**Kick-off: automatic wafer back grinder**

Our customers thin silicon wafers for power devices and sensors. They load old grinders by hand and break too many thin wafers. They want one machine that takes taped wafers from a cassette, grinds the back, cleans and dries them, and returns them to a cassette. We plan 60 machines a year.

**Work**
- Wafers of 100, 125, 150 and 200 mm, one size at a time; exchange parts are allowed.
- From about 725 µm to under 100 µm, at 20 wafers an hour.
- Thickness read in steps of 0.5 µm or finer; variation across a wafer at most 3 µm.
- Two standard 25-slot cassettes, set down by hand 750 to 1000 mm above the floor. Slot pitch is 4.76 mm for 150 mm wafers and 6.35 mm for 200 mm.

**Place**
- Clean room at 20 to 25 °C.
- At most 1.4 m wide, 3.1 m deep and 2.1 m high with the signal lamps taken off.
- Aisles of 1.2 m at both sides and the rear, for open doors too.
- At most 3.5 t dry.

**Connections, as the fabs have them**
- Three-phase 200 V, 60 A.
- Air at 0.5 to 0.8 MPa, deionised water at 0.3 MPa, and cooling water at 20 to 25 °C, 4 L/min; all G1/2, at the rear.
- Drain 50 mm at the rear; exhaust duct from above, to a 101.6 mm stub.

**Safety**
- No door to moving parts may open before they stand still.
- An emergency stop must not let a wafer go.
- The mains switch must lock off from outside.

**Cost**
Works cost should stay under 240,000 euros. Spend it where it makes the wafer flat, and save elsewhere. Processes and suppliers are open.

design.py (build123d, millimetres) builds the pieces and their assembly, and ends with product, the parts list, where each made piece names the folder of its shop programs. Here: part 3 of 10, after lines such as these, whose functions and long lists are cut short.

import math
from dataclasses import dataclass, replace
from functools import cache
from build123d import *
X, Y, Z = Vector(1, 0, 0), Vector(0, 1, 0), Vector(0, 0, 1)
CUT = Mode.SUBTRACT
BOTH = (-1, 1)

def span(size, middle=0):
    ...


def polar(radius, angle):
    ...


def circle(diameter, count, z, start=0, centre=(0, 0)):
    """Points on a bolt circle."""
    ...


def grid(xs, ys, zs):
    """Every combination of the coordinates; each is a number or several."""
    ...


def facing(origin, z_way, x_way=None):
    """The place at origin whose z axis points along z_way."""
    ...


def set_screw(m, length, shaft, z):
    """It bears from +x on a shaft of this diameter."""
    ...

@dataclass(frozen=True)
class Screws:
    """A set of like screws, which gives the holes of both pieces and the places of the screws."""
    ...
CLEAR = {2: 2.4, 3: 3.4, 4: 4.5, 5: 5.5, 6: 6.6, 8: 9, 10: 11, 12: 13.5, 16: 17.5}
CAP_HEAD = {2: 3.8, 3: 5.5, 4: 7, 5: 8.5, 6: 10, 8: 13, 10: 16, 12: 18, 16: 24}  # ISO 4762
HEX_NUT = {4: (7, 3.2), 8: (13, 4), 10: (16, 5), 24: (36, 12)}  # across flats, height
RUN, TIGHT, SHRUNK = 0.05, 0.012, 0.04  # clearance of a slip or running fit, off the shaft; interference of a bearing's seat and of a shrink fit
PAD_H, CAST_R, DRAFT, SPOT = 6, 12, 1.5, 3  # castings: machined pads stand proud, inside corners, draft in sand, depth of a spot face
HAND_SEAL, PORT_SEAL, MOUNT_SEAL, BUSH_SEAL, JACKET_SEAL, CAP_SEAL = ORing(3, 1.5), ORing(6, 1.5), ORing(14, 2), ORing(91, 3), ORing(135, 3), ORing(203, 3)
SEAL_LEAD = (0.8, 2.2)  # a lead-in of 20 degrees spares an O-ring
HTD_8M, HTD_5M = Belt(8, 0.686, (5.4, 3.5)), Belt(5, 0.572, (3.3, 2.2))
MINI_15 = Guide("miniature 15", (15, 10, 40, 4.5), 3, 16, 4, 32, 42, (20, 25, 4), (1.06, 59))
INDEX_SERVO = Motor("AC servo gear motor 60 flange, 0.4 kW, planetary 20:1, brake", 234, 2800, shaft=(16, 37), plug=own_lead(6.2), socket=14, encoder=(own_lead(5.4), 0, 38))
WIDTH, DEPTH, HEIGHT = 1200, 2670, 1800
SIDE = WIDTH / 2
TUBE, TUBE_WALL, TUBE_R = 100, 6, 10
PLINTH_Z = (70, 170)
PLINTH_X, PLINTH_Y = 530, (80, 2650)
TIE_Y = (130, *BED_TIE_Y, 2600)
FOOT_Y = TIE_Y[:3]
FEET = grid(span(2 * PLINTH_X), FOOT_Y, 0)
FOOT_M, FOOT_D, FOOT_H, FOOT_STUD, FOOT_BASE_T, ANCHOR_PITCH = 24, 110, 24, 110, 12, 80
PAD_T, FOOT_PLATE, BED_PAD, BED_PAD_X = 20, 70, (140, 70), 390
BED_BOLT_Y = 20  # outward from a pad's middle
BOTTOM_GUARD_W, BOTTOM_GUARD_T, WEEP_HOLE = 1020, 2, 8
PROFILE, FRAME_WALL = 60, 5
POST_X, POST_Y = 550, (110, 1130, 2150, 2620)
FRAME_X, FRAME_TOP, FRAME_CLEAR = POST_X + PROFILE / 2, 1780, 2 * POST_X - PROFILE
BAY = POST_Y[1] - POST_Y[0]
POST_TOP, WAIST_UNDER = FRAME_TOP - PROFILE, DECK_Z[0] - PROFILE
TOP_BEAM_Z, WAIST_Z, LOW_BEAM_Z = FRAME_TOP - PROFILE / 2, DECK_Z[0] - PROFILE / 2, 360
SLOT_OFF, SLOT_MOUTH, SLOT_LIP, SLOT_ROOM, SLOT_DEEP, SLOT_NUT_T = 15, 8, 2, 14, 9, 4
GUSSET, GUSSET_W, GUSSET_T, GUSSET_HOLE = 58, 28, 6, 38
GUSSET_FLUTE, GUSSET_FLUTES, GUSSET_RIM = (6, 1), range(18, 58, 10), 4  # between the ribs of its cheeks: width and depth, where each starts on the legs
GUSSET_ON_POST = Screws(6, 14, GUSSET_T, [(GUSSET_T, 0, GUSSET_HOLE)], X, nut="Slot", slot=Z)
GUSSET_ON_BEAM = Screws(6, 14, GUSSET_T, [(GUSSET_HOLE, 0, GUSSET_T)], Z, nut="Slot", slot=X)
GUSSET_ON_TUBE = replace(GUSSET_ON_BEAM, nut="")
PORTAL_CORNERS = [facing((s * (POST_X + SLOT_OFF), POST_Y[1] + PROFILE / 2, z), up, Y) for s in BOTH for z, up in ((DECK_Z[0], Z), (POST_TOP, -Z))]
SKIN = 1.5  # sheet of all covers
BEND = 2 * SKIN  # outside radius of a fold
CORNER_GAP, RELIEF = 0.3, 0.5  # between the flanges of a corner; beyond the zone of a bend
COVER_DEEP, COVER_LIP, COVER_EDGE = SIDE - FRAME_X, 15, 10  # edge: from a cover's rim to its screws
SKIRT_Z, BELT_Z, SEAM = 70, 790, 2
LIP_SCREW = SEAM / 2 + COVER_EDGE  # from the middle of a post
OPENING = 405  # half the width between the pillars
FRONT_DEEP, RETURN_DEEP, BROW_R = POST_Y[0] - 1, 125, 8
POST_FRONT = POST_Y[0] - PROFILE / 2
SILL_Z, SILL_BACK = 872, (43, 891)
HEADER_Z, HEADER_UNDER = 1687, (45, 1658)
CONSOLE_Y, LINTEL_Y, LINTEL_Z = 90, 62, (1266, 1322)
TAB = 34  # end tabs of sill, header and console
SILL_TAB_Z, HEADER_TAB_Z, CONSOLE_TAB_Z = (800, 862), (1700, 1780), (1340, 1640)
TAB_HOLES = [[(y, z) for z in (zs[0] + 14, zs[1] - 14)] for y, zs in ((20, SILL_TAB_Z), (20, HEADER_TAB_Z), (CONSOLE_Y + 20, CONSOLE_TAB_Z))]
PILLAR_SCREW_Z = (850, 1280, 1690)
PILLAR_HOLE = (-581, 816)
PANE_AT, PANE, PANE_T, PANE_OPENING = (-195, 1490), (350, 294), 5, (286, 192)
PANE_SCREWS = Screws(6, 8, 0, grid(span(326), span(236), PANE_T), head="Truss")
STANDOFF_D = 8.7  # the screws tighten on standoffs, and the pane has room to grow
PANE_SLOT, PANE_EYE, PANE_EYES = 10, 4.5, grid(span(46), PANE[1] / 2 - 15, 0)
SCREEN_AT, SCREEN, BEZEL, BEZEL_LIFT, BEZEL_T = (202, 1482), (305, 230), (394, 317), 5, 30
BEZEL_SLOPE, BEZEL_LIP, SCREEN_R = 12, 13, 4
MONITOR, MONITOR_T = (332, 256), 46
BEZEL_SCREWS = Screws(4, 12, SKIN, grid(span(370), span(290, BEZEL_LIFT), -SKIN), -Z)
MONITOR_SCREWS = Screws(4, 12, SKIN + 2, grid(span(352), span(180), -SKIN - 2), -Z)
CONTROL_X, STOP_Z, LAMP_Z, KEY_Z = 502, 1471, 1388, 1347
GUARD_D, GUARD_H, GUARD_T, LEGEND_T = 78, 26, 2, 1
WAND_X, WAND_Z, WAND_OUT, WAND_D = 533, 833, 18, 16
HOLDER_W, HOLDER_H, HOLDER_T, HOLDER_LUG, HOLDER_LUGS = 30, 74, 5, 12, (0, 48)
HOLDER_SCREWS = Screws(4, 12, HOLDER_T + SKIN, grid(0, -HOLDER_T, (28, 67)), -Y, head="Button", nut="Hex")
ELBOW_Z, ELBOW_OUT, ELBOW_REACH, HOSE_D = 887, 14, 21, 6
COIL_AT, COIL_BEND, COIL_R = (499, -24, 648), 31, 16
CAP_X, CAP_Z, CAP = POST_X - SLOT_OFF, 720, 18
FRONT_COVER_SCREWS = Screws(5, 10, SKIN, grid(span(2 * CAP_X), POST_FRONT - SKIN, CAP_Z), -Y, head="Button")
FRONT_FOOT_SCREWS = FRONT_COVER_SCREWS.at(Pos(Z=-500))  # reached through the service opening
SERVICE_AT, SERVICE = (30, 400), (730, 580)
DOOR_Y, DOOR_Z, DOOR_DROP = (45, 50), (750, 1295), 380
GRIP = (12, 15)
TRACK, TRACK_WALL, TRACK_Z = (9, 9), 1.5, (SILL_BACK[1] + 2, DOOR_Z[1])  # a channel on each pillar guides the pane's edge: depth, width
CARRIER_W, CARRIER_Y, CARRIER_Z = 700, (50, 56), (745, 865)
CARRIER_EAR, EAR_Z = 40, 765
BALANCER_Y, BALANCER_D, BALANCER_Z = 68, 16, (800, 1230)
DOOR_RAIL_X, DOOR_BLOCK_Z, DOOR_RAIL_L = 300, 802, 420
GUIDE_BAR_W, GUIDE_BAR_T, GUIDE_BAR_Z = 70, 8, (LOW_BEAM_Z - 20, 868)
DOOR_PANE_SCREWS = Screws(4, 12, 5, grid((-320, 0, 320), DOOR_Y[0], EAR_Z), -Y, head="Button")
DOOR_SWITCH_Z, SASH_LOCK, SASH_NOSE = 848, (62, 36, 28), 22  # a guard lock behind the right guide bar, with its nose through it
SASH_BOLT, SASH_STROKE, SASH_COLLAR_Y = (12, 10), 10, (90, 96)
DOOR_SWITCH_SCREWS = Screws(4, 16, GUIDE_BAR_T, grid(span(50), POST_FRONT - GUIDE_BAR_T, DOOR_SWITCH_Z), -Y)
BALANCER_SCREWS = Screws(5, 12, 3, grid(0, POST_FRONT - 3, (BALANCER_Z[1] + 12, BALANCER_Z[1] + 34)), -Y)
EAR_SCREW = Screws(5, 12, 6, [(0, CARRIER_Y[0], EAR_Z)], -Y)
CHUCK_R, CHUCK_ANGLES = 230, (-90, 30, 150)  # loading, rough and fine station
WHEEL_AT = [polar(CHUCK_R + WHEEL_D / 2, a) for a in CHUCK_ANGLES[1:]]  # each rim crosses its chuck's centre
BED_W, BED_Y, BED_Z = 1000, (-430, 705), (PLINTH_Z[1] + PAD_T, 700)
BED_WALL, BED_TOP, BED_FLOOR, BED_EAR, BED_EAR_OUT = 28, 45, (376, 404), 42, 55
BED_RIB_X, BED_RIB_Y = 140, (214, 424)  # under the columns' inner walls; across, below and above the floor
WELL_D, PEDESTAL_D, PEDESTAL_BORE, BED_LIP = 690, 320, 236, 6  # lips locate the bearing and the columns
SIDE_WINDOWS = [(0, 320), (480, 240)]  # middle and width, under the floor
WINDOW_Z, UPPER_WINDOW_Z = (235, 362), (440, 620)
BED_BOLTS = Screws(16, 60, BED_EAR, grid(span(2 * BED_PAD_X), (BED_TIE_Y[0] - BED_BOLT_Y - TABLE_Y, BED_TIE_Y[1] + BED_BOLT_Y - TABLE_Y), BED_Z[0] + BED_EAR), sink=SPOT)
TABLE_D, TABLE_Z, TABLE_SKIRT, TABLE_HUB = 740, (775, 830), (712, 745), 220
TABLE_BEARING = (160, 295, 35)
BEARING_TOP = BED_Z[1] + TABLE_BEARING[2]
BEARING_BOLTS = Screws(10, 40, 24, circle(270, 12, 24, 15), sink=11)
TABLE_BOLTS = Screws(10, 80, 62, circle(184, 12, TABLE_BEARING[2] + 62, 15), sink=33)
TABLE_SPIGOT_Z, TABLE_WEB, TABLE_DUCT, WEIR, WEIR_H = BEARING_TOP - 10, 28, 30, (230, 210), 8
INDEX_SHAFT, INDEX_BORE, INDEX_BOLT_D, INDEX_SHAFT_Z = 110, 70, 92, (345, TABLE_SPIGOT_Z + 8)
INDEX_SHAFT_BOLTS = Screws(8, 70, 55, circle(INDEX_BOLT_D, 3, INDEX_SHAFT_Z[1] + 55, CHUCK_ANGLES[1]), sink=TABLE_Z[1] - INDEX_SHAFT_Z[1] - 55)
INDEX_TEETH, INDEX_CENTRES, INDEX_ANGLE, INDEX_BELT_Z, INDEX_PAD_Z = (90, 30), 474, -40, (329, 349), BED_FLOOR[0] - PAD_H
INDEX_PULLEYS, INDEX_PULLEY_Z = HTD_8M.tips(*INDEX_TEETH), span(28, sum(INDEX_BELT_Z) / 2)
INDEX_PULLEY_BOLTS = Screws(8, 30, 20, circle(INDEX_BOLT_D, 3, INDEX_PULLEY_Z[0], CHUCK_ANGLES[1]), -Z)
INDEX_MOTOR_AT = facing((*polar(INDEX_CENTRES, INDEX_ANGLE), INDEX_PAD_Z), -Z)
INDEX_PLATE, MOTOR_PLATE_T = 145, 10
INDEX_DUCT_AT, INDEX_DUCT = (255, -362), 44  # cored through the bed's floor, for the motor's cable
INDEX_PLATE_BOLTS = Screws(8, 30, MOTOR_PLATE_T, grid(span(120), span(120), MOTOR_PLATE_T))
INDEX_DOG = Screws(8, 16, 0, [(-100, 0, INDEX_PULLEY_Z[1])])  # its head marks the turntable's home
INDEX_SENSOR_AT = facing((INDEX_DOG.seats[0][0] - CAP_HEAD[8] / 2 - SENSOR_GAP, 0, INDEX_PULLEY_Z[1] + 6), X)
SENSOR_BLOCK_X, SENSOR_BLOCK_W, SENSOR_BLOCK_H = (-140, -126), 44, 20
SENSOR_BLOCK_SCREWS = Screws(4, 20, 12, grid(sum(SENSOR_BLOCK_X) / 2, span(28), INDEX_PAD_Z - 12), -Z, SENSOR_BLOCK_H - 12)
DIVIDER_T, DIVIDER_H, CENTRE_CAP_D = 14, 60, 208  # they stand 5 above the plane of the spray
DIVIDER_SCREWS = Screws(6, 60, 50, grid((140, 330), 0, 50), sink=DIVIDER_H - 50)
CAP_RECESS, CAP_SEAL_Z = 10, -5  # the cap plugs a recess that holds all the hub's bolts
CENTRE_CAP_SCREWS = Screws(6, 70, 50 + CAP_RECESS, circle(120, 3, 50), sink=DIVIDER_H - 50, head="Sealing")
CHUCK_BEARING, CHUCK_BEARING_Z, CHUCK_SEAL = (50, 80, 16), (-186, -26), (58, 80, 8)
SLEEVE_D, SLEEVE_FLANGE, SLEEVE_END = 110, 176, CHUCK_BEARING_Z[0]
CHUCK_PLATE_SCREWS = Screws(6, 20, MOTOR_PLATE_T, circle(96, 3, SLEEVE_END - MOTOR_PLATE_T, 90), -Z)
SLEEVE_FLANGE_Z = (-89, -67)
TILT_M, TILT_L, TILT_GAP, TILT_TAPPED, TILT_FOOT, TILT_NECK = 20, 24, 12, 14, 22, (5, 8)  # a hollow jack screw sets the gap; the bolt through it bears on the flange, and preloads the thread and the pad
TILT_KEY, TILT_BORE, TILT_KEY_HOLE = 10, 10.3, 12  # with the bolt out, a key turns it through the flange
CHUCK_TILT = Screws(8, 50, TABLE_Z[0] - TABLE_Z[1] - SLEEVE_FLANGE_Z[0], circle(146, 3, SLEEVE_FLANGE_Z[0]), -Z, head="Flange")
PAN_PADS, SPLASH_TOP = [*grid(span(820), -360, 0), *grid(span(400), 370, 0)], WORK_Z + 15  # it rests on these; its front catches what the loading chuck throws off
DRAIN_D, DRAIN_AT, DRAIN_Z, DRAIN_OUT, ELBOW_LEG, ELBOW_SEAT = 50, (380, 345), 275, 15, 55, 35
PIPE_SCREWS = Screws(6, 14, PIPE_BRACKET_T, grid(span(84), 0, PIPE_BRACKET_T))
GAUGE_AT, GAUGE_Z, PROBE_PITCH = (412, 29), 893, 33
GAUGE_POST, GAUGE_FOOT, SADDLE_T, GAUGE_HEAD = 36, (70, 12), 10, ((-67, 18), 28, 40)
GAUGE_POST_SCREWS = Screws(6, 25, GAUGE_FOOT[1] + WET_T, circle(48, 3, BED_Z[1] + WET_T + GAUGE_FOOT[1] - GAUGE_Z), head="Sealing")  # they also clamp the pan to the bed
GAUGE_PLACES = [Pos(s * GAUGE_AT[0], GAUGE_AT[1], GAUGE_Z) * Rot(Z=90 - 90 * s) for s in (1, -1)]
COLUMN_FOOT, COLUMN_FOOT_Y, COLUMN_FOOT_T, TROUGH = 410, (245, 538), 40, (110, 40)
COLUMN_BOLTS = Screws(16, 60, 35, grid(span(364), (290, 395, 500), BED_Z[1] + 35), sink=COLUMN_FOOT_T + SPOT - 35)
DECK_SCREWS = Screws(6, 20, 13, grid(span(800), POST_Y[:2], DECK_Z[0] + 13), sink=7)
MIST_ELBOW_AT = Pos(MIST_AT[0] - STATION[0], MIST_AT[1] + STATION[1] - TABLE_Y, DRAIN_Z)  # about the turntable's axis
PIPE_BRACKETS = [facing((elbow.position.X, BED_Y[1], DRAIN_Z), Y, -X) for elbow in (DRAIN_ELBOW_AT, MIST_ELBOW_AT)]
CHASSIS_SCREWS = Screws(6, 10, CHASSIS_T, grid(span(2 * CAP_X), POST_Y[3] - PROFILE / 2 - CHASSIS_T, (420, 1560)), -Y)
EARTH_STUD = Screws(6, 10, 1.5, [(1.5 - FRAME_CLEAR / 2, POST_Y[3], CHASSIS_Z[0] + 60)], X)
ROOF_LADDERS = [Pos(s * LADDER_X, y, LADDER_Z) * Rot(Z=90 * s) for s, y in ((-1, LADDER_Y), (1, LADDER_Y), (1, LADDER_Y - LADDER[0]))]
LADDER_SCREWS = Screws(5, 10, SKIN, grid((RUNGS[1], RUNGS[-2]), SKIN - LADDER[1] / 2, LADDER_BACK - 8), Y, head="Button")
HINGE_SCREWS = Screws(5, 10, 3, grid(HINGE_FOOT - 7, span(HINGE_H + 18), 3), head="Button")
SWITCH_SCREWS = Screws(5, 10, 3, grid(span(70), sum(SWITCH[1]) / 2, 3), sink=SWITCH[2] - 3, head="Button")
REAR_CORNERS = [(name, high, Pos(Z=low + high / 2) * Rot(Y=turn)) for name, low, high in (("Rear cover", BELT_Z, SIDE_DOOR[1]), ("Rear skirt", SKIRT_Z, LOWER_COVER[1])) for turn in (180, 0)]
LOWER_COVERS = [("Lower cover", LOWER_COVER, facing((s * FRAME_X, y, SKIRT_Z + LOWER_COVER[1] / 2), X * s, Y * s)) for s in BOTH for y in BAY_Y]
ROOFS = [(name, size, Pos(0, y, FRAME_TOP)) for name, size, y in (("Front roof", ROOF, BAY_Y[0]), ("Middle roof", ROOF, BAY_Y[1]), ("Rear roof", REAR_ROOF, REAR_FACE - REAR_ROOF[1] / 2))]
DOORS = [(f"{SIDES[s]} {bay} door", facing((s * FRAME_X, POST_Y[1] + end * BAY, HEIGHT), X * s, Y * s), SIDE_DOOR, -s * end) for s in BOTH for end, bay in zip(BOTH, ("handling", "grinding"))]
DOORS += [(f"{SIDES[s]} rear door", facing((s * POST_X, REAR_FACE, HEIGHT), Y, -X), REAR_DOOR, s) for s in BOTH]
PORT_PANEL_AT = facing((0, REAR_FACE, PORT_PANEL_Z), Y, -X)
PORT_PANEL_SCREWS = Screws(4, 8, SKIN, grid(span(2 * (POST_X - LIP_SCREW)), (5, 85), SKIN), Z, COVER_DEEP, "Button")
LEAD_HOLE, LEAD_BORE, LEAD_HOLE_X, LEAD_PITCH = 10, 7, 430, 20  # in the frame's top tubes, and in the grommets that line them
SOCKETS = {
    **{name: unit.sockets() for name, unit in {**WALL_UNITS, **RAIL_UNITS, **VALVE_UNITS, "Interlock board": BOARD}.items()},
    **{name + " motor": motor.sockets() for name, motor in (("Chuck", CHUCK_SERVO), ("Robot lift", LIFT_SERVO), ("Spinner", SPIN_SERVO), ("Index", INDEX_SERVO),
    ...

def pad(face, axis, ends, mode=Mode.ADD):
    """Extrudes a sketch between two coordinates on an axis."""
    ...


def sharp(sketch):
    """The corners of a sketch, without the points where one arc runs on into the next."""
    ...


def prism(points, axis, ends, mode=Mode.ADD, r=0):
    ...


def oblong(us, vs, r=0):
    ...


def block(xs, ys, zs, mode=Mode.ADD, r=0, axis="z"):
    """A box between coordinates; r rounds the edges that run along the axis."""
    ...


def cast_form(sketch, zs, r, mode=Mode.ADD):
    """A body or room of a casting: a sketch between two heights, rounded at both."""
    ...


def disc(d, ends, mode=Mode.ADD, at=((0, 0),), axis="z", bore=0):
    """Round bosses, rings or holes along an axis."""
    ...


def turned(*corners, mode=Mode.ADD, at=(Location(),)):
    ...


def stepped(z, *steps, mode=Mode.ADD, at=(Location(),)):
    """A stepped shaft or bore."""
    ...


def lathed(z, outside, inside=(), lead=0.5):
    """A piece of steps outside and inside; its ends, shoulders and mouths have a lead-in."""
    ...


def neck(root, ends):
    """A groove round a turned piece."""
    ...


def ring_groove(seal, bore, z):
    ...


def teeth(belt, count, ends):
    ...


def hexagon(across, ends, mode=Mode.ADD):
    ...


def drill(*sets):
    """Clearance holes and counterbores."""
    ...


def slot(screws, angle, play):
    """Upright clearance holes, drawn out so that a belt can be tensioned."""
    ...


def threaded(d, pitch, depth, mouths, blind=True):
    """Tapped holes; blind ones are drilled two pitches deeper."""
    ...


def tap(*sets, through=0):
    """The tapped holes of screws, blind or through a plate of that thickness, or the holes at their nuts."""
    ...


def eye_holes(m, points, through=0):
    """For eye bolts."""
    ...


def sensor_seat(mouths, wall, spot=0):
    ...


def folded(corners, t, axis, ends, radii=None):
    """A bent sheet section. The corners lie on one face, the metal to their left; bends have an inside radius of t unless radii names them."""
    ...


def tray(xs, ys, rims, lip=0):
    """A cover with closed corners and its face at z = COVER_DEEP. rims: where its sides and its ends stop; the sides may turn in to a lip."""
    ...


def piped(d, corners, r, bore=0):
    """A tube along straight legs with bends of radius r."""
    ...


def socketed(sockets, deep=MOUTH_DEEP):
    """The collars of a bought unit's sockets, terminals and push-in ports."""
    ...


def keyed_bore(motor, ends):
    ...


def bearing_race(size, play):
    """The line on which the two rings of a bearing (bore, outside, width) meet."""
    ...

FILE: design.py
def make_outer_ring(size, *drilled):
    with BuildPart() as ring:
        turned((size[1], size[2]), (size[1], 0), *bearing_race(size, RUN))
        drill(*drilled)
    return ring.part


def hull(first, second, centres):
    """The outline round two circles of these diameters, the second at x = centres."""
    lean = math.degrees(math.acos((first - second) / 2 / centres))
    (ax, ay), (bx, by) = polar(first / 2, lean), polar(second / 2, lean)
    with BuildSketch(mode=Mode.PRIVATE) as sketch:
        with BuildLine():
            ThreePointArc((ax, ay), (-first / 2, 0), (ax, -ay))
            Line((ax, -ay), (centres + bx, -by))
            ThreePointArc((centres + bx, -by), (centres + second / 2, 0), (centres + bx, by))
            Line((centres + bx, by), (ax, ay))
        make_face()
    return sketch.sketch


def make_belt(first, second, centres, t, ends):
    """The belt's back, which lies on the tips of the pulleys; its teeth are left out"""
    with BuildPart() as belt:
        pad(hull(first + 2 * t, second + 2 * t, centres), "z", ends)
        pad(hull(first, second, centres), "z", ends, CUT)
    return belt.part


def pulley_screw(motor):
    return set_screw(4, 6, motor.shaft[0], 14)


def make_motor_pulley(motor, belt, count, track):
    """On its motor's shaft; its flanges keep the belt on the track."""
    d, = belt.tips(count)
    with BuildPart() as pulley:
        stepped(11, (motor.shaft[0] + 12, track[0] - 1.5), (d + 6, track[0] - 0.5), (d, track[1] + 0.5), (d + 6, track[1] + 1.5))
        teeth(belt, count, (track[0] - 0.5, track[1] + 0.5))
        keyed_bore(motor, (0, track[1] + 2))
        tap(pulley_screw(motor))
    return pulley.part


# ======== Plinth and frame
def square_tube(size, wall, axis, ends, at=(0, 0)):
    with BuildSketch(mode=Mode.PRIVATE) as section:
        with Locations(at):
            RectangleRounded(size, size, TUBE_R)
            RectangleRounded(size - 2 * wall, size - 2 * wall, TUBE_R - wall, mode=CUT)
    pad(section.sketch, axis, ends)


def make_plinth_tie():
    with BuildPart() as tie:
        square_tube(TUBE, TUBE_WALL, "x", span(2 * PLINTH_X - TUBE))
    return tie.part


def make_plinth_rail():
    with BuildPart() as rail:
        square_tube(TUBE, TUBE_WALL, "y", PLINTH_Y)
        disc(FOOT_M + 1, (-TUBE / 2, 0), CUT, grid(0, FOOT_Y, 0))
    return rail.part


@cache
def frame_screws():
    """All that is screwed to the welded frame; the holes are tapped after welding."""
    doors = [screws.at(*[place * p for p in places]) for _, place, size, hand in DOORS for screws, places in ((HINGE_SCREWS, hinge_places(size, hand)), (SWITCH_SCREWS, [switch_place(size, hand)]))]
    covers = [cover_screws(*size).at(place) for _, size, place in ROOFS + LOWER_COVERS] + [screws.at(place) for _, high, place in REAR_CORNERS for screws in corner_screws(high)]
    front = [FRONT_COVER_SCREWS, FRONT_FOOT_SCREWS, *map(pillar_screws, BOTH), BALANCER_SCREWS.at(Pos(X=-CAP_X), Pos(X=CAP_X)), door_guide_screws()[0].at(Pos(X=-DOOR_RAIL_X), Pos(X=DOOR_RAIL_X))]
    return [*doors, *covers, *front, *map(GUSSET_ON_TUBE.at, PORTAL_CORNERS), DECK_SCREWS, CHASSIS_SCREWS, PORT_PANEL_SCREWS.at(PORT_PANEL_AT), EARTH_STUD, *map(LADDER_SCREWS.at, ROOF_LADDERS)]


def frame_grommets():
    """The leads of the door switches and of the tower pass through the frame's top tubes, or run along inside them: where they leave each tube."""
    inner = [place * switch_place(size, hand) * facing((0, 0, -PROFILE), -Z) for _, place, size, hand in DOORS]
    front, rear = [[facing((s * LEAD_HOLE_X, POST_Y[post] + way * PROFILE / 2, TOP_BEAM_Z), Y * way) for s in BOTH] for post, way in ((0, 1), (3, -1))]
    return {"Left top rail-1": [Pos(Y=LEAD_PITCH) * inner[1], inner[1]], "Right top rail-1": inner[2:4], "Front top tube-1": front, "Rear top tube-1": rear}


def lead_holes():
    return sum(frame_grommets().values(), [place * switch_place(size, hand) for _, place, size, hand in DOORS])


def make_frame_tube(axis, ends, at):
    with BuildPart() as tube:
        square_tube(PROFILE, FRAME_WALL, axis, ends, at)
        tap(*frame_screws())
        stepped(-TUBE_R, (LEAD_HOLE, 0), mode=CUT, at=lead_holes())
    return tube.part


def make_post(side, post, top=POST_TOP):
    return make_frame_tube("z", (PLINTH_Z[1], top), (side * POST_X, POST_Y[post]))


def make_top_rail(side):
    return make_frame_tube("y", PLINTH_Y, (side * POST_X, TOP_BEAM_Z))


def make_waist_rail(side):
    return make_frame_tube("y", span(2 * BAY - PROFILE, POST_Y[1]), (side * POST_X, WAIST_Z))


def make_cross_tube(post, z):
    return make_frame_tube("x", span(FRAME_CLEAR), (POST_Y[post], z))


def make_foot_plate():
    with BuildPart() as plate:
        block(span(FOOT_PLATE), span(FOOT_PLATE), (-PAD_T, 0))
        disc(FOOT_M, (-PAD_T, 0), CUT)
    return plate.part


def make_bed_pad():
    with BuildPart() as plate:
        block(span(BED_PAD[0]), span(BED_PAD[1]), (0, PAD_T))
        disc(16, (0, PAD_T), CUT, [(0, BED_BOLT_Y)])
    return plate.part


def make_bottom_guard():
    """It shuts belts, screws and electrics off from the floor; a leak shows under the weep holes of its bay."""
    zs = (PLINTH_Z[0] - BOTTOM_GUARD_T, PLINTH_Z[0])
    with BuildPart() as guard:
        block(span(BOTTOM_GUARD_W), (TIE_Y[0], TIE_Y[-1]), zs, r=5)
        for x, y, _ in FEET:
            block(span(FOOT_PLATE + 10, x), span(FOOT_PLATE + 10, y), zs, CUT, 5)
        disc(WEEP_HOLE, zs, CUT, grid(span(2 * BED_PAD_X), [(a + b) / 2 for a, b in zip(TIE_Y, TIE_Y[1:])], 0))
    return guard.part


def make_levelling_foot():
    """It comes with its lock nut, and has two holes for floor anchors."""
    (across, high), seat = HEX_NUT[FOOT_M], PLINTH_Z[0] - PAD_T
    with BuildPart() as foot:
        turned((0, 0), (FOOT_D, 0), (FOOT_D, FOOT_BASE_T), (54, FOOT_BASE_T), (44, FOOT_H), (FOOT_M, FOOT_H), (FOOT_M, FOOT_STUD), (0, FOOT_STUD))
        hexagon(30, (FOOT_H, FOOT_H + 10))
        hexagon(across, (seat - high, seat))
        disc(CLEAR[12], (0, FOOT_BASE_T), CUT, grid(0, span(ANCHOR_PITCH), 0))
    return foot.part


@cache
def profile_section():
    face, floor = PROFILE / 2, PROFILE / 2 - SLOT_DEEP
    half = [(SLOT_MOUTH / 2, face), (SLOT_MOUTH / 2, face - SLOT_LIP), (SLOT_ROOM / 2, face - SLOT_LIP), (SLOT_ROOM / 2, floor + 2.5), (SLOT_MOUTH / 2, floor)]
    with BuildSketch(mode=Mode.PRIVATE) as section:
        RectangleRounded(PROFILE, PROFILE, 2)
        with PolarLocations(0, 4):
            with Locations(*[(s * SLOT_OFF, 0) for s in BOTH]):
                Polygon(*reversed(half), *[(-x, y) for x, y in half], align=None, mode=CUT)
        RectangleRounded(19, 19, 2, mode=CUT)
        with PolarLocations(19.5, 4):
            RectangleRounded(16, 12, 2, mode=CUT)
        with GridLocations(2 * SLOT_OFF, 2 * SLOT_OFF, 2, 2):
            Circle(3.4, mode=CUT)
    return section.sketch


def make_profile(length):
    with BuildPart() as bar:
        pad(profile_section(), "z", span(length))
    return bar.part


def make_gusset():
    with BuildPart() as gusset:
        prism([(0, 0), (GUSSET, 0), (GUSSET, GUSSET_T), (GUSSET_T, GUSSET), (0, GUSSET)], "y", span(GUSSET_W))
        block((GUSSET_T, GUSSET), span(GUSSET_W - 6), (GUSSET_T, GUSSET), CUT)
        for s in BOTH:
            for near in GUSSET_FLUTES:
                a, b = near - GUSSET_RIM, near + GUSSET_FLUTE[0] - GUSSET_RIM
                prism([(a, GUSSET_RIM), (b, GUSSET_RIM), (GUSSET_RIM, b), (GUSSET_RIM, a)], "y", span(2 * GUSSET_FLUTE[1], s * GUSSET_W / 2), CUT)
        drill(GUSSET_ON_POST, GUSSET_ON_BEAM)
    return gusset.part


# ======== Front
def on_front(x, z, y=0):
    """The place of a piece whose z axis looks out of the front."""
    return facing((x, y, z), -Y)


def tab_screws(side, holes):
    return Screws(3, 6, SKIN, [(side * (OPENING - SKIN), y, z) for y, z in holes], X * -side)


def pillar_screws(side):
    return Screws(4, 8, SKIN, grid(side * (FRAME_X + SKIN), POST_Y[0] - LIP_SCREW, PILLAR_SCREW_Z), X * side, COVER_DEEP, "Button")


@cache
def pillar_shell():
    brow = HEIGHT - BROW_R - SKIN
    with BuildPart() as shell:
        folded([(OPENING, RETURN_DEEP), (OPENING, 0), (SIDE, 0), (SIDE, FRONT_DEEP), (FRAME_X, FRONT_DEEP), (FRAME_X, FRONT_DEEP - COVER_LIP)], SKIN, "z", (BELT_Z, brow - 1))
        block((SIDE - SKIN, SIDE), (BROW_R, FRONT_DEEP - BEND), (brow - 1, HEIGHT - 1))
        folded([(FRONT_DEEP, HEIGHT), (0, HEIGHT), (0, brow - 10)], SKIN, "x", (OPENING + BEND, SIDE - BEND), {1: BROW_R})
        block(span(10, OPENING), (POST_FRONT - 2, RETURN_DEEP), (FRAME_TOP - PROFILE - 2, HEIGHT), CUT)  # passes the top beam
        drill(pillar_screws(1))
    return shell.part


def make_left_pillar():
    with BuildPart() as pillar:
        add(pillar_shell().mirror(Plane.YZ))
        tap(tab_screws(-1, sum(TAB_HOLES, [])), through=SKIN)
        disc(5, (0, SKIN), CUT, [PILLAR_HOLE], "y")
    return pillar.part


def make_right_pillar():
    with BuildPart() as pillar:
        add(pillar_shell())
        for d, z in ((22.3, STOP_Z), (16.2, LAMP_Z), (22.3, KEY_Z), (12.2, ELBOW_Z)):
            disc(d, (0, SKIN), CUT, [(CONTROL_X, z)], "y")
        tap(tab_screws(1, sum(TAB_HOLES, [])), HOLDER_SCREWS.at(Pos(WAND_X, 0, WAND_Z)), through=SKIN)
    return pillar.part


def end_tabs(y, zs, holes):
    folded([(-OPENING, y + TAB), (-OPENING, y), (OPENING, y), (OPENING, y + TAB)], SKIN, "z", zs)
    drill(*[tab_screws(s, holes) for s in BOTH])


def make_sill():
    with BuildPart() as sill:
        folded([(SILL_BACK[0], SILL_Z), SILL_BACK, (0, SILL_Z), (0, BELT_Z), (COVER_DEEP, BELT_Z)], SKIN, "x", span(2 * (OPENING - BEND)))
        end_tabs(0, SILL_TAB_Z, TAB_HOLES[0])
    return sill.part


def make_header():
    with BuildPart() as header:
        folded([(FRONT_DEEP, HEIGHT), (0, HEIGHT), (0, HEADER_Z), HEADER_UNDER, (CONSOLE_Y - 1, HEADER_UNDER[1])], SKIN, "x", span(2 * (OPENING - BEND)), {1: BROW_R})
        end_tabs(0, HEADER_TAB_Z, TAB_HOLES[1])
    return header.part


def make_console():
    wall = (CONSOLE_Y, CONSOLE_Y + SKIN)
    with BuildPart() as console:
        folded([(CONSOLE_Y, HEADER_Z), (CONSOLE_Y, LINTEL_Z[1]), (LINTEL_Y, LINTEL_Z[1]), (LINTEL_Y, LINTEL_Z[0]), (CONSOLE_Y, LINTEL_Z[0])], SKIN, "x", span(2 * (OPENING - BEND)))
        end_tabs(CONSOLE_Y, CONSOLE_TAB_Z, TAB_HOLES[2])
        block(span(PANE_OPENING[0], PANE_AT[0]), wall, span(PANE_OPENING[1], PANE_AT[1]), CUT, 15, "y")
        block(span(MONITOR[0] + 2, SCREEN_AT[0]), wall, span(MONITOR[1] + 2, SCREEN_AT[1]), CUT, 2, "y")
        stepped(-SKIN, (STANDOFF_D, 0), mode=CUT, at=PANE_SCREWS.at(on_front(*PANE_AT, CONSOLE_Y)).places(PANE_T))
        drill(*[s.at(on_front(*SCREEN_AT, CONSOLE_Y)) for s in (BEZEL_SCREWS, MONITOR_SCREWS)])
    return console.part


def make_console_pane():
    with BuildPart() as pane:
        block(span(PANE[0]), span(PANE[1]), (0, PANE_T), r=6)
        disc(PANE_SLOT, (0, PANE_T), CUT, PANE_SCREWS.seats)
        for x, y, _ in PANE_SCREWS.seats:  # open to the sides
            block((x, 2 * x), span(PANE_SLOT, y), (0, PANE_T), CUT)
        disc(PANE_EYE, (0, PANE_T), CUT, PANE_EYES)
    return pane.part


def make_screen_bezel():
    with BuildPart() as bezel:
        block(span(BEZEL[0]), span(BEZEL[1], BEZEL_LIFT), (0, BEZEL_T), r=3)
        block(span(MONITOR[0] + 4), span(MONITOR[1] + 4), (0, BEZEL_T - BEZEL_LIP), CUT, 6)
        with BuildSketch(Plane.XY.offset(BEZEL_T - BEZEL_SLOPE)):
            RectangleRounded(*SCREEN, SCREEN_R)
        with BuildSketch(Plane.XY.offset(BEZEL_T)):
            RectangleRounded(SCREEN[0] + 2 * BEZEL_SLOPE, SCREEN[1] + 2 * BEZEL_SLOPE, SCREEN_R)
        loft(mode=CUT)
        block(span(SCREEN[0]), span(SCREEN[1]), (0, BEZEL_T), CUT, SCREEN_R)
        tap(BEZEL_SCREWS, MONITOR_SCREWS)
    return bezel.part


def make_touch_screen():
    glass = BEZEL_T - BEZEL_LIP - 0.5
    with BuildPart() as screen:
        block(span(MONITOR[0]), span(MONITOR[1]), (glass - MONITOR_T, glass), r=3)
        block(span(MONITOR[0] + 32), span(210), (-SKIN - 2, -SKIN))
        drill(MONITOR_SCREWS)
        socketed(SOCKETS["Touch screen"])
    return screen.part


def make_stop_guard():
    with BuildPart() as guard:
        turned((22.3, 0), (GUARD_D, 0), (GUARD_D, GUARD_H - 1), (GUARD_D - 2, GUARD_H), (GUARD_D - 7, GUARD_H), (GUARD_D - 7, GUARD_T), (22.3, GUARD_T))
    return guard.part


def make_stop_legend():
    with BuildPart() as legend:
        disc(GUARD_D - 8, (GUARD_T, GUARD_T + LEGEND_T), bore=22.3)
    return legend.part


def make_switch_body(seat, collar, bore):
    """A 22 mm panel switch: collar, threaded neck and contacts, with a bore for its button or lock."""
    with BuildPart() as body:
        stepped(-46, (21, -14), (22, seat), (30, seat + collar))
        disc(bore, (-12, seat + collar), CUT)
    return body.part


def make_stop_button():
    with BuildPart() as button:
        turned((0, -7), (15.9, -7), (15.9, 20), (40, 20), (40, 27), (34, 31), (18, 33), (0, 33))
    return button.part


def make_key_barrel():
    with BuildPart() as barrel:
        disc(17.9, (-12, 10))
        block(span(2.5), span(18), (10, 30), r=6, axis="x")
    return barrel.part


def make_panel_nut(d):
    with BuildPart() as nut:
        hexagon(d + 5, (-SKIN - 4, -SKIN))
        disc(d, span(20), CUT)
    return nut.part


def make_power_lamp():
    with BuildPart() as lamp:
        turned((0, -26), (16, -26), (16, 0), (19, 0), (19, 2), (17, 3), (13, 3), (13, 1), (0, 1))
    return lamp.part


def make_lamp_lens():
    with BuildPart() as lens:
        turned((0, 1), (13, 1), (13, 3.5), (8, 5), (0, 5))
    return lens.part


def make_wand_holder():
    with BuildPart() as holder:
        block(span(HOLDER_W), (-HOLDER_T, 0), (0, HOLDER_H))
        for z, bore in zip(HOLDER_LUGS, (11, WAND_D + 0.5)):
            block(span(HOLDER_W), (-WAND_OUT - 13, 0), (z, z + HOLDER_LUG))
            disc(bore, (z, z + HOLDER_LUG), CUT, [(0, -WAND_OUT)])
        fillet(holder.edges().filter_by(Axis.Z).group_by(Axis.Y)[0], 8)
        drill(HOLDER_SCREWS)
    return holder.part


def make_vacuum_wand():
    with BuildPart() as wand:
        stepped(-4, (10, HOLDER_LUG), (WAND_D, 112), (8, 120))
        piped(4, [(0, 0, 118), (0, 0, 180), (-5, 0, 215)], 60)
        disc(HOSE_D, (-4, 8), CUT)
    return wand.part


def make_wand_button():
    with BuildPart() as button:
        turned((0, WAND_D / 2), (8, WAND_D / 2), (8, 13), (18, 13), (18, 18), (12, 21), (0, 21))
    return button.part


def make_wand_elbow():
    with BuildPart() as elbow:
        stepped(-14, (12, 0), (13, ELBOW_OUT + 7))
        hexagon(17, (0, 5))
        disc(12, (-ELBOW_REACH, 0), at=[(0, ELBOW_OUT)], axis="y")
        disc(HOSE_D, (-ELBOW_REACH, -8), CUT, [(0, ELBOW_OUT)], "y")
        disc(3, (-8, 0), CUT, [(0, ELBOW_OUT)], "y")
        stepped(-14, (HOSE_D, -4), (4, ELBOW_OUT + 2), mode=CUT)
    return elbow.part

def make_coiled_tube():
    """It hangs from the elbow, coils round a U and rises to the wand."""
    x, y, z = COIL_AT
    leg, bend, pitch, steps = 2, 7, 19, 8  # turns in each leg and in the bend
    coil = []
    for k in range((2 * leg + bend) * steps + 1):
        turns = k / steps
        round_u = -180 * min(max(turns - leg, 0), bend) / bend
        rise = pitch * (max(leg - turns, 0) + max(turns - leg - bend, 0))
        out, forward = polar(COIL_R, 360 * turns)
        across, up = polar(COIL_BEND + out, round_u)
        coil.append((x + across, y + forward, z + up + rise))
    down = [(CONTROL_X, -ELBOW_OUT, ELBOW_Z - 35), (CONTROL_X, -ELBOW_OUT - 2, 800), (CONTROL_X + 4, -28, 745), (x + COIL_BEND, y - COIL_R, z + 58)]
    up = [(x - COIL_BEND, y + COIL_R - 2, z + 48), (x + 16, -12, 725), (WAND_X - 3, -WAND_OUT + 2, 775), (WAND_X, -WAND_OUT, WAND_Z - 15)]
    path = Edge.make_spline([Vector(p) for p in down + coil + up], [-Z, Z], scale=False)
    with BuildPart() as tube:
        with BuildSketch(Plane(down[0])):
            Circle(HOSE_D / 2)
        sweep(path=Wire([path.trim(k / 24, (k + 1) / 24) for k in range(24)]))
        disc(HOSE_D, (down[0][2], ELBOW_Z - 9), at=down[:1])
        disc(HOSE_D, (up[-1][2], WAND_Z + 7), at=up[-1:])
    return tube.part


def make_front_cover():
    zs = (SKIRT_Z, BELT_Z - SEAM)
    half = [(SIDE, 0), (SIDE, FRONT_DEEP + 3.5), (FRAME_X + 1, POST_FRONT), (CAP_X - 12, POST_FRONT)]  # each side folds back round its post
    with BuildPart() as cover:
        folded([(-x, y) for x, y in reversed(half)] + half, SKIN, "z", (zs[0] + BEND, zs[1] - BEND))
        folded([(COVER_DEEP, zs[1]), (0, zs[1]), (0, zs[0]), (POST_FRONT - 2 * SEAM, zs[0])], SKIN, "x", span(WIDTH - 2 * BEND))  # the lower lip reaches the plinth
        block(span(SERVICE[0] - 60, SERVICE_AT[0]), (0, SKIN), span(SERVICE[1] - 40, SERVICE_AT[1]), CUT, 15, "y")
        for x, _, z in FRONT_COVER_SCREWS.seats:
            block(span(CAP, x), (0, SKIN), span(CAP, z), CUT)
        drill(FRONT_COVER_SCREWS, FRONT_FOOT_SCREWS)
        tap(service_screws().at(on_front(*SERVICE_AT)))
    return cover.part


def make_snap_in(size, rim, deep):
    """A moulded cup that snaps into a cut-out of this size; the sheet's outer face is z = 0."""
    w, h = size
    with BuildPart() as cup:
        block(span(w + 2 * rim), span(h + 2 * rim), (0, 1.5), r=2)
        block(span(w - 0.2), span(h - 0.2), (-deep, 0))
        prism([(-w / 2 - 0.4, -SKIN), (-w / 2 + 0.1, -SKIN - 3), (w / 2 - 0.1, -SKIN - 3), (w / 2 + 0.4, -SKIN)], "y", span(h / 2))  # barbs
        block(span(w - 2.4), span(h - 2.4), (1.2 - deep, 1.5) if deep > 10 else (-deep, 0), CUT)
    return cup.part


def cover_screws(width, height):
    return Screws(4, 8, SKIN, grid(span(width - 2 * COVER_EDGE), span(height - 240), SKIN), Z, COVER_DEEP, "Button")


def service_screws():
    return replace(cover_screws(*SERVICE), grip=2 * SKIN, nut="Clinch")


def make_cover(width, height, screws=None):
    """A tray that stands on two return lips at z = 0; its screws are reached through holes in the face."""
    with BuildPart() as cover:
        tray(span(width), span(height), (0, BEND + RELIEF), COVER_LIP)
        drill(screws or cover_screws(width, height))
    return cover.part


def make_cassette_door():
    with BuildPart() as pane:
        block(span(2 * OPENING - 4), DOOR_Y, DOOR_Z, r=3, axis="y")
        drill(DOOR_PANE_SCREWS)
    return pane.part


def make_door_grip():
    with BuildPart() as bar:
        block(span(2 * (OPENING - TRACK[0] - 1)), (-GRIP[0], 0), (-GRIP[1], 0))
    return bar.part


def make_door_track():
    """Its back lies on x = 0."""
    deep, width = TRACK
    with BuildPart() as track:
        block((-deep, 0), span(width), TRACK_Z)
        block((-deep, -TRACK_WALL), span(width - 2 * TRACK_WALL), TRACK_Z, CUT)
    return track.part


def door_guide(x, z):
    return facing((x, POST_FRONT - GUIDE_BAR_T, z), -Y, Z)


def door_guide_screws():
    """On a guide bar at x = 0: those of the bar, of its rail, and the two whose heads stop the carriage."""
    face, clear = POST_FRONT - GUIDE_BAR_T, (MINI_15.length + CAP_HEAD[6]) / 2
    return (Screws(5, 16, GUIDE_BAR_T, grid(span(GUIDE_BAR_W - 18), face, (LOW_BEAM_Z, WAIST_Z)), -Y).diagonal(),
            MINI_15.rail_screws(DOOR_RAIL_L, 12, 5).at(door_guide(0, DOOR_BLOCK_Z - DOOR_DROP / 2)),
            Screws(6, 10, 0, grid(11, face, (DOOR_BLOCK_Z - DOOR_DROP - clear, DOOR_BLOCK_Z + clear)), -Y))


def make_guide_bar():
    own, rail, stops = door_guide_screws()
    with BuildPart() as bar:
        block(span(GUIDE_BAR_W), (POST_FRONT - GUIDE_BAR_T, POST_FRONT), GUIDE_BAR_Z)
        disc(SASH_NOSE, (0, POST_FRONT), CUT, [(0, DOOR_SWITCH_Z)], "y")
        drill(own, DOOR_SWITCH_SCREWS)
        tap(rail, stops, through=GUIDE_BAR_T)
    return bar.part


def carrier_screws():
    return MINI_15.block_screws(6, 3, 3).diagonal().at(*[door_guide(s * DOOR_RAIL_X, DOOR_BLOCK_Z) for s in BOTH])


def make_door_carrier():
    with BuildPart() as carrier:
        block(span(CARRIER_W), CARRIER_Y, CARRIER_Z)
        block(span(2 * CAP_X + 24), CARRIER_Y, span(CARRIER_EAR, EAR_Z))
        fillet(carrier.edges().filter_by(Axis.Y), 10)
        block(span(SASH_BOLT[0] + 10, DOOR_RAIL_X), CARRIER_Y, span(SASH_BOLT[1] + 2, DOOR_SWITCH_Z), CUT, 4, "y")  # for the lock's bolt
        drill(carrier_screws(), EAR_SCREW.at(Pos(X=-CAP_X), Pos(X=CAP_X)))
        tap(DOOR_PANE_SCREWS, through=CARRIER_Y[1] - CARRIER_Y[0])
    return carrier.part


def bolt_section(ys, more=0, mode=Mode.ADD):
    block(span(SASH_BOLT[0] + more), ys, span(SASH_BOLT[1] + more, DOOR_SWITCH_Z), mode)


def make_sash_switch():
    width, deep, high = SASH_LOCK
    with BuildPart() as switch:
        block(span(width), (POST_FRONT, POST_FRONT + deep), span(high, DOOR_SWITCH_Z), r=2, axis="y")
        disc(SASH_NOSE - 0.2, (CARRIER_Y[1] + 2, POST_FRONT), at=[(0, DOOR_SWITCH_Z)], axis="y")
        bolt_section((CARRIER_Y[1], SASH_COLLAR_Y[0]), 0.2, CUT)
        bolt_section((SASH_COLLAR_Y[0], SASH_COLLAR_Y[1] + SASH_STROKE), 4.2, CUT)
        tap(DOOR_SWITCH_SCREWS)
    return switch.part


def make_sash_bolt():
    """The rising carrier pushes it back by its bevel; shut, the carrier bears on its flat top."""
    tip, (low, high) = CARRIER_Y[0] + 1, span(SASH_BOLT[1], DOOR_SWITCH_Z)
    with BuildPart() as bolt:
        bolt_section((tip, SASH_COLLAR_Y[0]))
        bolt_section(SASH_COLLAR_Y, 4)
        prism([(tip, low), (CARRIER_Y[1] + 1.5, low), (tip, high - 1)], "x", span(SASH_BOLT[0]), CUT)
    return bolt.part


def make_balancer_tube():
    with BuildPart() as tube:
        disc(BALANCER_D, BALANCER_Z, at=[(0, BALANCER_Y)])
        block(span(10), (BALANCER_Y, POST_FRONT), BALANCER_Z)
        block(span(BALANCER_D), (POST_FRONT - 3, POST_FRONT), (BALANCER_Z[0], BALANCER_Z[1] + 44))
        disc(5.2, (BALANCER_Z[0], BALANCER_Z[1] - 5), CUT, [(0, BALANCER_Y)])
        drill(BALANCER_SCREWS)
    return tube.part


def make_balancer_rod():
    with BuildPart() as rod:
        disc(5, (EAR_Z, BALANCER_Z[1] - 10), at=[(0, BALANCER_Y)])
        block(span(14), (CARRIER_Y[1], BALANCER_Y + 5), span(18, EAR_Z))
        tap(EAR_SCREW)
    return rod.part


# ======== Bed and turntable
def bed_rooms(cross_y, well=0):
    """The plan of the rooms between the walls and ribs."""
    with BuildSketch(mode=Mode.PRIVATE) as rooms:
        add(oblong(span(BED_W - 2 * BED_WALL), (BED_Y[0] + BED_WALL, BED_Y[1] - BED_WALL)))
        for s in BOTH:
            add(oblong(span(BED_WALL, s * BED_RIB_X), (BED_RIB_Y[0], BED_Y[1])), mode=CUT)
            add(oblong((s * BED_RIB_X * bool(well), s * BED_W), span(BED_WALL, cross_y)), mode=CUT)
        if well:
            Circle(well / 2 + BED_WALL, mode=CUT)
            add(oblong(span(BED_WALL), (BED_Y[0], 0)), mode=CUT)
        fillet(sharp(rooms.sketch), CAST_R + 1)
    return rooms.sketch


def column_key():
    """Half the width of the lip between the columns' feet."""
    return WHEEL_AT[0][0] - COLUMN_FOOT / 2


def bed_casting(stock=0):
    """stock lies on the faces that are machined."""
    low, top, motor = BED_Z[0] + PAD_H, BED_Z[1] - PAD_H, INDEX_MOTOR_AT.position
    pads, lips = (top - PAD_H, BED_Z[1] + stock), (top - PAD_H, BED_Z[1] + BED_LIP + stock)
    feet = [WHEEL_AT[0][1] + y for y in COLUMN_FOOT_Y]
    with BuildPart() as bed:
        cast_form(oblong(span(BED_W), BED_Y, 30), (low, top), 5)
        cast_form(bed_rooms(BED_RIB_Y[0]), (0, BED_FLOOR[0]), CAST_R, CUT)
        cast_form(bed_rooms(BED_RIB_Y[1], WELL_D), (BED_FLOOR[1], BED_Z[1] - BED_TOP), CAST_R, CUT)
        for s in BOTH:
            for ys in ((BED_Y[0] - BED_EAR_OUT, BED_Y[0] + BED_WALL), (BED_Y[1] - BED_WALL, BED_Y[1] + BED_EAR_OUT)):
                block(span(BED_PAD[0], s * BED_PAD_X), ys, (BED_Z[0] - stock, BED_Z[0] + BED_EAR + SPOT), r=CAST_R)
        disc(WELL_D + 2 * BED_WALL, pads)  # pads for the pan, the gauges and the columns
        disc(50, pads, at=PAN_PADS)
        disc(GAUGE_FOOT[0] + 20, pads, at=grid(span(2 * GAUGE_AT[0]), GAUGE_AT[1], 0))
        block(span(2 * WHEEL_AT[0][0] + COLUMN_FOOT), feet, pads, r=25)
        block(span(2 * column_key()), (feet[0] + 30, feet[1] - 30), lips)
        with BuildSketch(mode=Mode.PRIVATE) as well:
            Circle(WELL_D / 2)
            Circle(PEDESTAL_D / 2, mode=CUT)
        cast_form(well.sketch, (BED_FLOOR[1], HEIGHT), CAST_R, CUT)
        disc(PEDESTAL_D, lips)
        block(span(INDEX_PLATE + 10, motor.X), span(INDEX_PLATE + 10, motor.Y), (INDEX_PAD_Z - stock, BED_FLOOR[0]), r=CAST_R)
        block(span(24, sum(SENSOR_BLOCK_X) / 2), span(SENSOR_BLOCK_W + 10), (INDEX_PAD_Z - stock, BED_FLOOR[0]), r=5)
        disc(PEDESTAL_BORE, (BED_FLOOR[0], lips[1]), CUT)
        for y, width in SIDE_WINDOWS:  # core holes, which also take the slings
            block(span(BED_W), span(width, y), WINDOW_Z, CUT, 30, "x")
        block(span(BED_W), span(200, 555), UPPER_WINDOW_Z, CUT, 30, "x")
        for s in BOTH:
            block((s * CHUCK_R, s * BED_W), span(260), UPPER_WINDOW_Z, CUT, 30, "x")  # to the chuck drives
        block(span(200), BED_Y, WINDOW_Z, CUT, 30, "y")  # cables and hoses run through from end to end
        disc(100, (INDEX_PAD_Z - stock, BED_FLOOR[1]), CUT, [(motor.X, motor.Y)])
        disc(INDEX_DUCT, BED_FLOOR, CUT, [INDEX_DUCT_AT])
        disc(100, (BED_Z[1] - BED_TOP, pads[1]), CUT, [(x, y + 420) for x, y in WHEEL_AT])  # and up into the columns
        disc(DRAIN_D + 10, (BED_FLOOR[0], top), CUT, [DRAIN_AT])
        disc(DRAIN_D + 10, (BED_Y[1] - BED_WALL, BED_Y[1]), CUT, [(DRAIN_AT[0], DRAIN_Z)], "y")
        disc(DRAIN_D + 10, BED_Y, CUT, [(MIST_ELBOW_AT.position.X, DRAIN_Z + 4)], "y")  # the mist pipe lies low in these
    return bed.part


def make_bed():
    with BuildPart() as bed:
        add(bed_casting())
        disc(TABLE_BEARING[1] + RUN, (BED_Z[1], BED_Z[1] + BED_LIP), CUT)
        drill(BED_BOLTS)
        tap(BEARING_BOLTS.at(Pos(Z=BED_Z[1])), INDEX_PLATE_BOLTS.at(INDEX_MOTOR_AT), SENSOR_BLOCK_SCREWS)
        tap(GAUGE_POST_SCREWS.at(*GAUGE_PLACES), COLUMN_BOLTS.at(*[Pos(p) for p in WHEEL_AT]), PIPE_SCREWS.at(*PIPE_BRACKETS))
    return bed.part


def make_index_plate():
    with BuildPart() as plate:
        block(span(INDEX_PLATE), span(INDEX_PLATE), (0, MOTOR_PLATE_T), r=10)
        disc(INDEX_SERVO.pilot, (0, MOTOR_PLATE_T), CUT)
        slot(INDEX_PLATE_BOLTS, -INDEX_ANGLE, 8)
        tap(INDEX_SERVO.screws(), through=MOTOR_PLATE_T)
    return plate.part


def chuck_places():
    return [Rot(Z=a) * Pos(CHUCK_R, 0, TABLE_Z[1]) for a in CHUCK_ANGLES]


def divider_places():
    return [Rot(Z=a + 60) * Pos(Z=TABLE_Z[1]) for a in CHUCK_ANGLES]


def turntable_casting(stock=0):
    """A web with a rim, a hub, a boss at each chuck and a rib under each divider; stock lies on the faces that are machined."""
    under, top, seats = TABLE_Z[0] + PAD_H, TABLE_Z[1] + stock, [polar(CHUCK_R, a) for a in CHUCK_ANGLES]
    spigot, bore, rim = TABLE_BEARING[0] - RUN + 2 * stock, INDEX_BORE - 2 * stock, TABLE_D + 2 * stock
    with BuildSketch() as rooms:
        Circle(TABLE_SKIRT[0] / 2 - 16)
        Circle(TABLE_HUB / 2 + 30, mode=CUT)
        with PolarLocations(CHUCK_R, 3, CHUCK_ANGLES[0]):
            Rectangle(TABLE_D / 2, SLEEVE_FLANGE + 10, mode=CUT)
        with PolarLocations(CHUCK_R, 3, -CHUCK_ANGLES[0]):
            Rectangle(TABLE_D / 2, 20, mode=CUT)
        fillet(sharp(rooms.sketch), CAST_R)
    with BuildPart() as table:
        turned((bore, TABLE_SPIGOT_Z - stock), (spigot - 2, TABLE_SPIGOT_Z - stock), (spigot, TABLE_SPIGOT_Z + 1 - stock), (spigot, BEARING_TOP - stock), (TABLE_HUB, BEARING_TOP - stock), (TABLE_HUB, under),
               (TABLE_SKIRT[0], under), TABLE_SKIRT, (rim, TABLE_SKIRT[1]), (rim, top - 3), (rim - 6, top), (bore, top))
        fillet(table.edges().filter_by(GeomType.CIRCLE).filter_by_position(Axis.Z, under, under), PAD_H)
        cast_form(rooms.sketch, (under - CAST_R, TABLE_Z[1] - TABLE_WEB), CAST_R - 2, CUT)
        disc(SLEEVE_FLANGE, (TABLE_Z[0] - stock, under), at=seats)
        disc(WEIR[0] + 2 * stock, (top, top + WEIR_H), at=seats, bore=WEIR[1] - 2 * stock)  # under the chucks' skirts
        disc(SLEEVE_D + 6, (TABLE_Z[0] - stock, top), CUT, seats)
        stepped(0, (TABLE_DUCT, TABLE_HUB / 2 + 10), mode=CUT, at=[Rot(Z=a + 60) * facing((0, 0, under - 23), X) for a in CHUCK_ANGLES])  # for hoses and cables
    return table.part


def make_turntable():
    top, floor = TABLE_Z[1], TABLE_Z[1] - CAP_RECESS
    with BuildPart() as table:
        add(turntable_casting())
        turned((0, floor), (CENTRE_CAP_D, floor), (CENTRE_CAP_D, top - SEAL_LEAD[1]), (CENTRE_CAP_D + 2 * SEAL_LEAD[0], top), (0, top), mode=CUT)
        disc(INDEX_SHAFT, (TABLE_SPIGOT_Z, INDEX_SHAFT_Z[1]), CUT)
        drill(TABLE_BOLTS.at(Pos(Z=BED_Z[1])), INDEX_SHAFT_BOLTS)
        tap(CHUCK_TILT.at(*chuck_places()), DIVIDER_SCREWS.at(*divider_places()), CENTRE_CAP_SCREWS.at(Pos(Z=TABLE_Z[1])))
        eye_holes(12, circle(130, 3, floor, 60))
    return table.part


def make_index_shaft():
    with BuildPart() as shaft:
        lathed(INDEX_SHAFT_Z[0], [(INDEX_SHAFT - RUN, INDEX_SHAFT_Z[1])], [(INDEX_BORE, INDEX_SHAFT_Z[1])], 1.5)
        tap(INDEX_SHAFT_BOLTS, INDEX_PULLEY_BOLTS)
    return shaft.part


def make_index_pulley():
    low, high = INDEX_PULLEY_Z
    with BuildPart() as pulley:
        lathed(low, [(INDEX_PULLEYS[0], high)], [(INDEX_BORE, INDEX_SHAFT_Z[0]), (INDEX_SHAFT, high)], 1)
        drill(INDEX_PULLEY_BOLTS)
        tap(INDEX_DOG)
        teeth(HTD_8M, INDEX_TEETH[0], INDEX_PULLEY_Z)
    return pulley.part


def make_sensor_block():
    with BuildPart() as holder:
        block(SENSOR_BLOCK_X, span(SENSOR_BLOCK_W), (INDEX_PAD_Z - SENSOR_BLOCK_H, INDEX_PAD_Z), r=2)
        sensor_seat([facing((SENSOR_BLOCK_X[0], 0, INDEX_SENSOR_AT.position.Z), -X)], SENSOR_BLOCK_X[1] - SENSOR_BLOCK_X[0])
        drill(SENSOR_BLOCK_SCREWS)
    return holder.part


def make_divider():
    with BuildPart() as divider:
        block((CENTRE_CAP_D / 2 + 1, TABLE_D / 2), span(DIVIDER_T), (0, DIVIDER_H))
        drill(DIVIDER_SCREWS)
    return divider.part


def make_centre_cap():
    with BuildPart() as cap:
        lathed(-CAP_RECESS, [(CENTRE_CAP_D - 2 * RUN, DIVIDER_H)], [(INDEX_BORE + 26, DIVIDER_H - 10), (0, DIVIDER_H)], 1)
        ring_groove(CAP_SEAL, CENTRE_CAP_D, CAP_SEAL_Z)
        drill(CENTRE_CAP_SCREWS)
    return cap.part


# ======== Chuck unit
def make_tilt_bush():
    """It stands on the pad at z = 0."""
    with BuildPart() as bush:
        lathed(0, [(TILT_FOOT, TILT_NECK[0]), (TILT_M, TILT_L)], [(TILT_BORE, TILT_L)], 0.8)
        neck(TILT_M - 1.6, TILT_NECK)
        hexagon(TILT_KEY, (0, TILT_L), CUT)
    return bush.part


def tilt_mouths(screws):
    """The threads in a flange open toward the pad."""
    return [place * Rot(X=180) for place in screws.places(screws.grip - TILT_GAP)]


def tilt_holes(screws):
    threaded(TILT_M, 1, TILT_TAPPED, tilt_mouths(screws))
    stepped(-screws.grip, (TILT_KEY_HOLE, 0), mode=CUT, at=screws.places())


def tilt_threads(screws):
    return [thread(False, TILT_M, 1, listed(mouth.position), listed((mouth * Pos(Z=-TILT_TAPPED)).position)) for mouth in tilt_mouths(screws)]


def make_chuck_sleeve():
    """Its two shoulders hold the bearings back to back."""
    _, seat, width = CHUCK_BEARING
    low, high = SLEEVE_FLANGE_Z
    with BuildPart() as sleeve:
        lathed(SLEEVE_END, [(SLEEVE_D, low), (SLEEVE_FLANGE, high), (SLEEVE_D, 0)], [(seat - TIGHT, SLEEVE_END + width), (seat - 8, CHUCK_BEARING_Z[1]), (seat - TIGHT, 0)], 1)
        tilt_holes(CHUCK_TILT)
        tap(CHUCK_PLATE_SCREWS)
    return sleeve.part
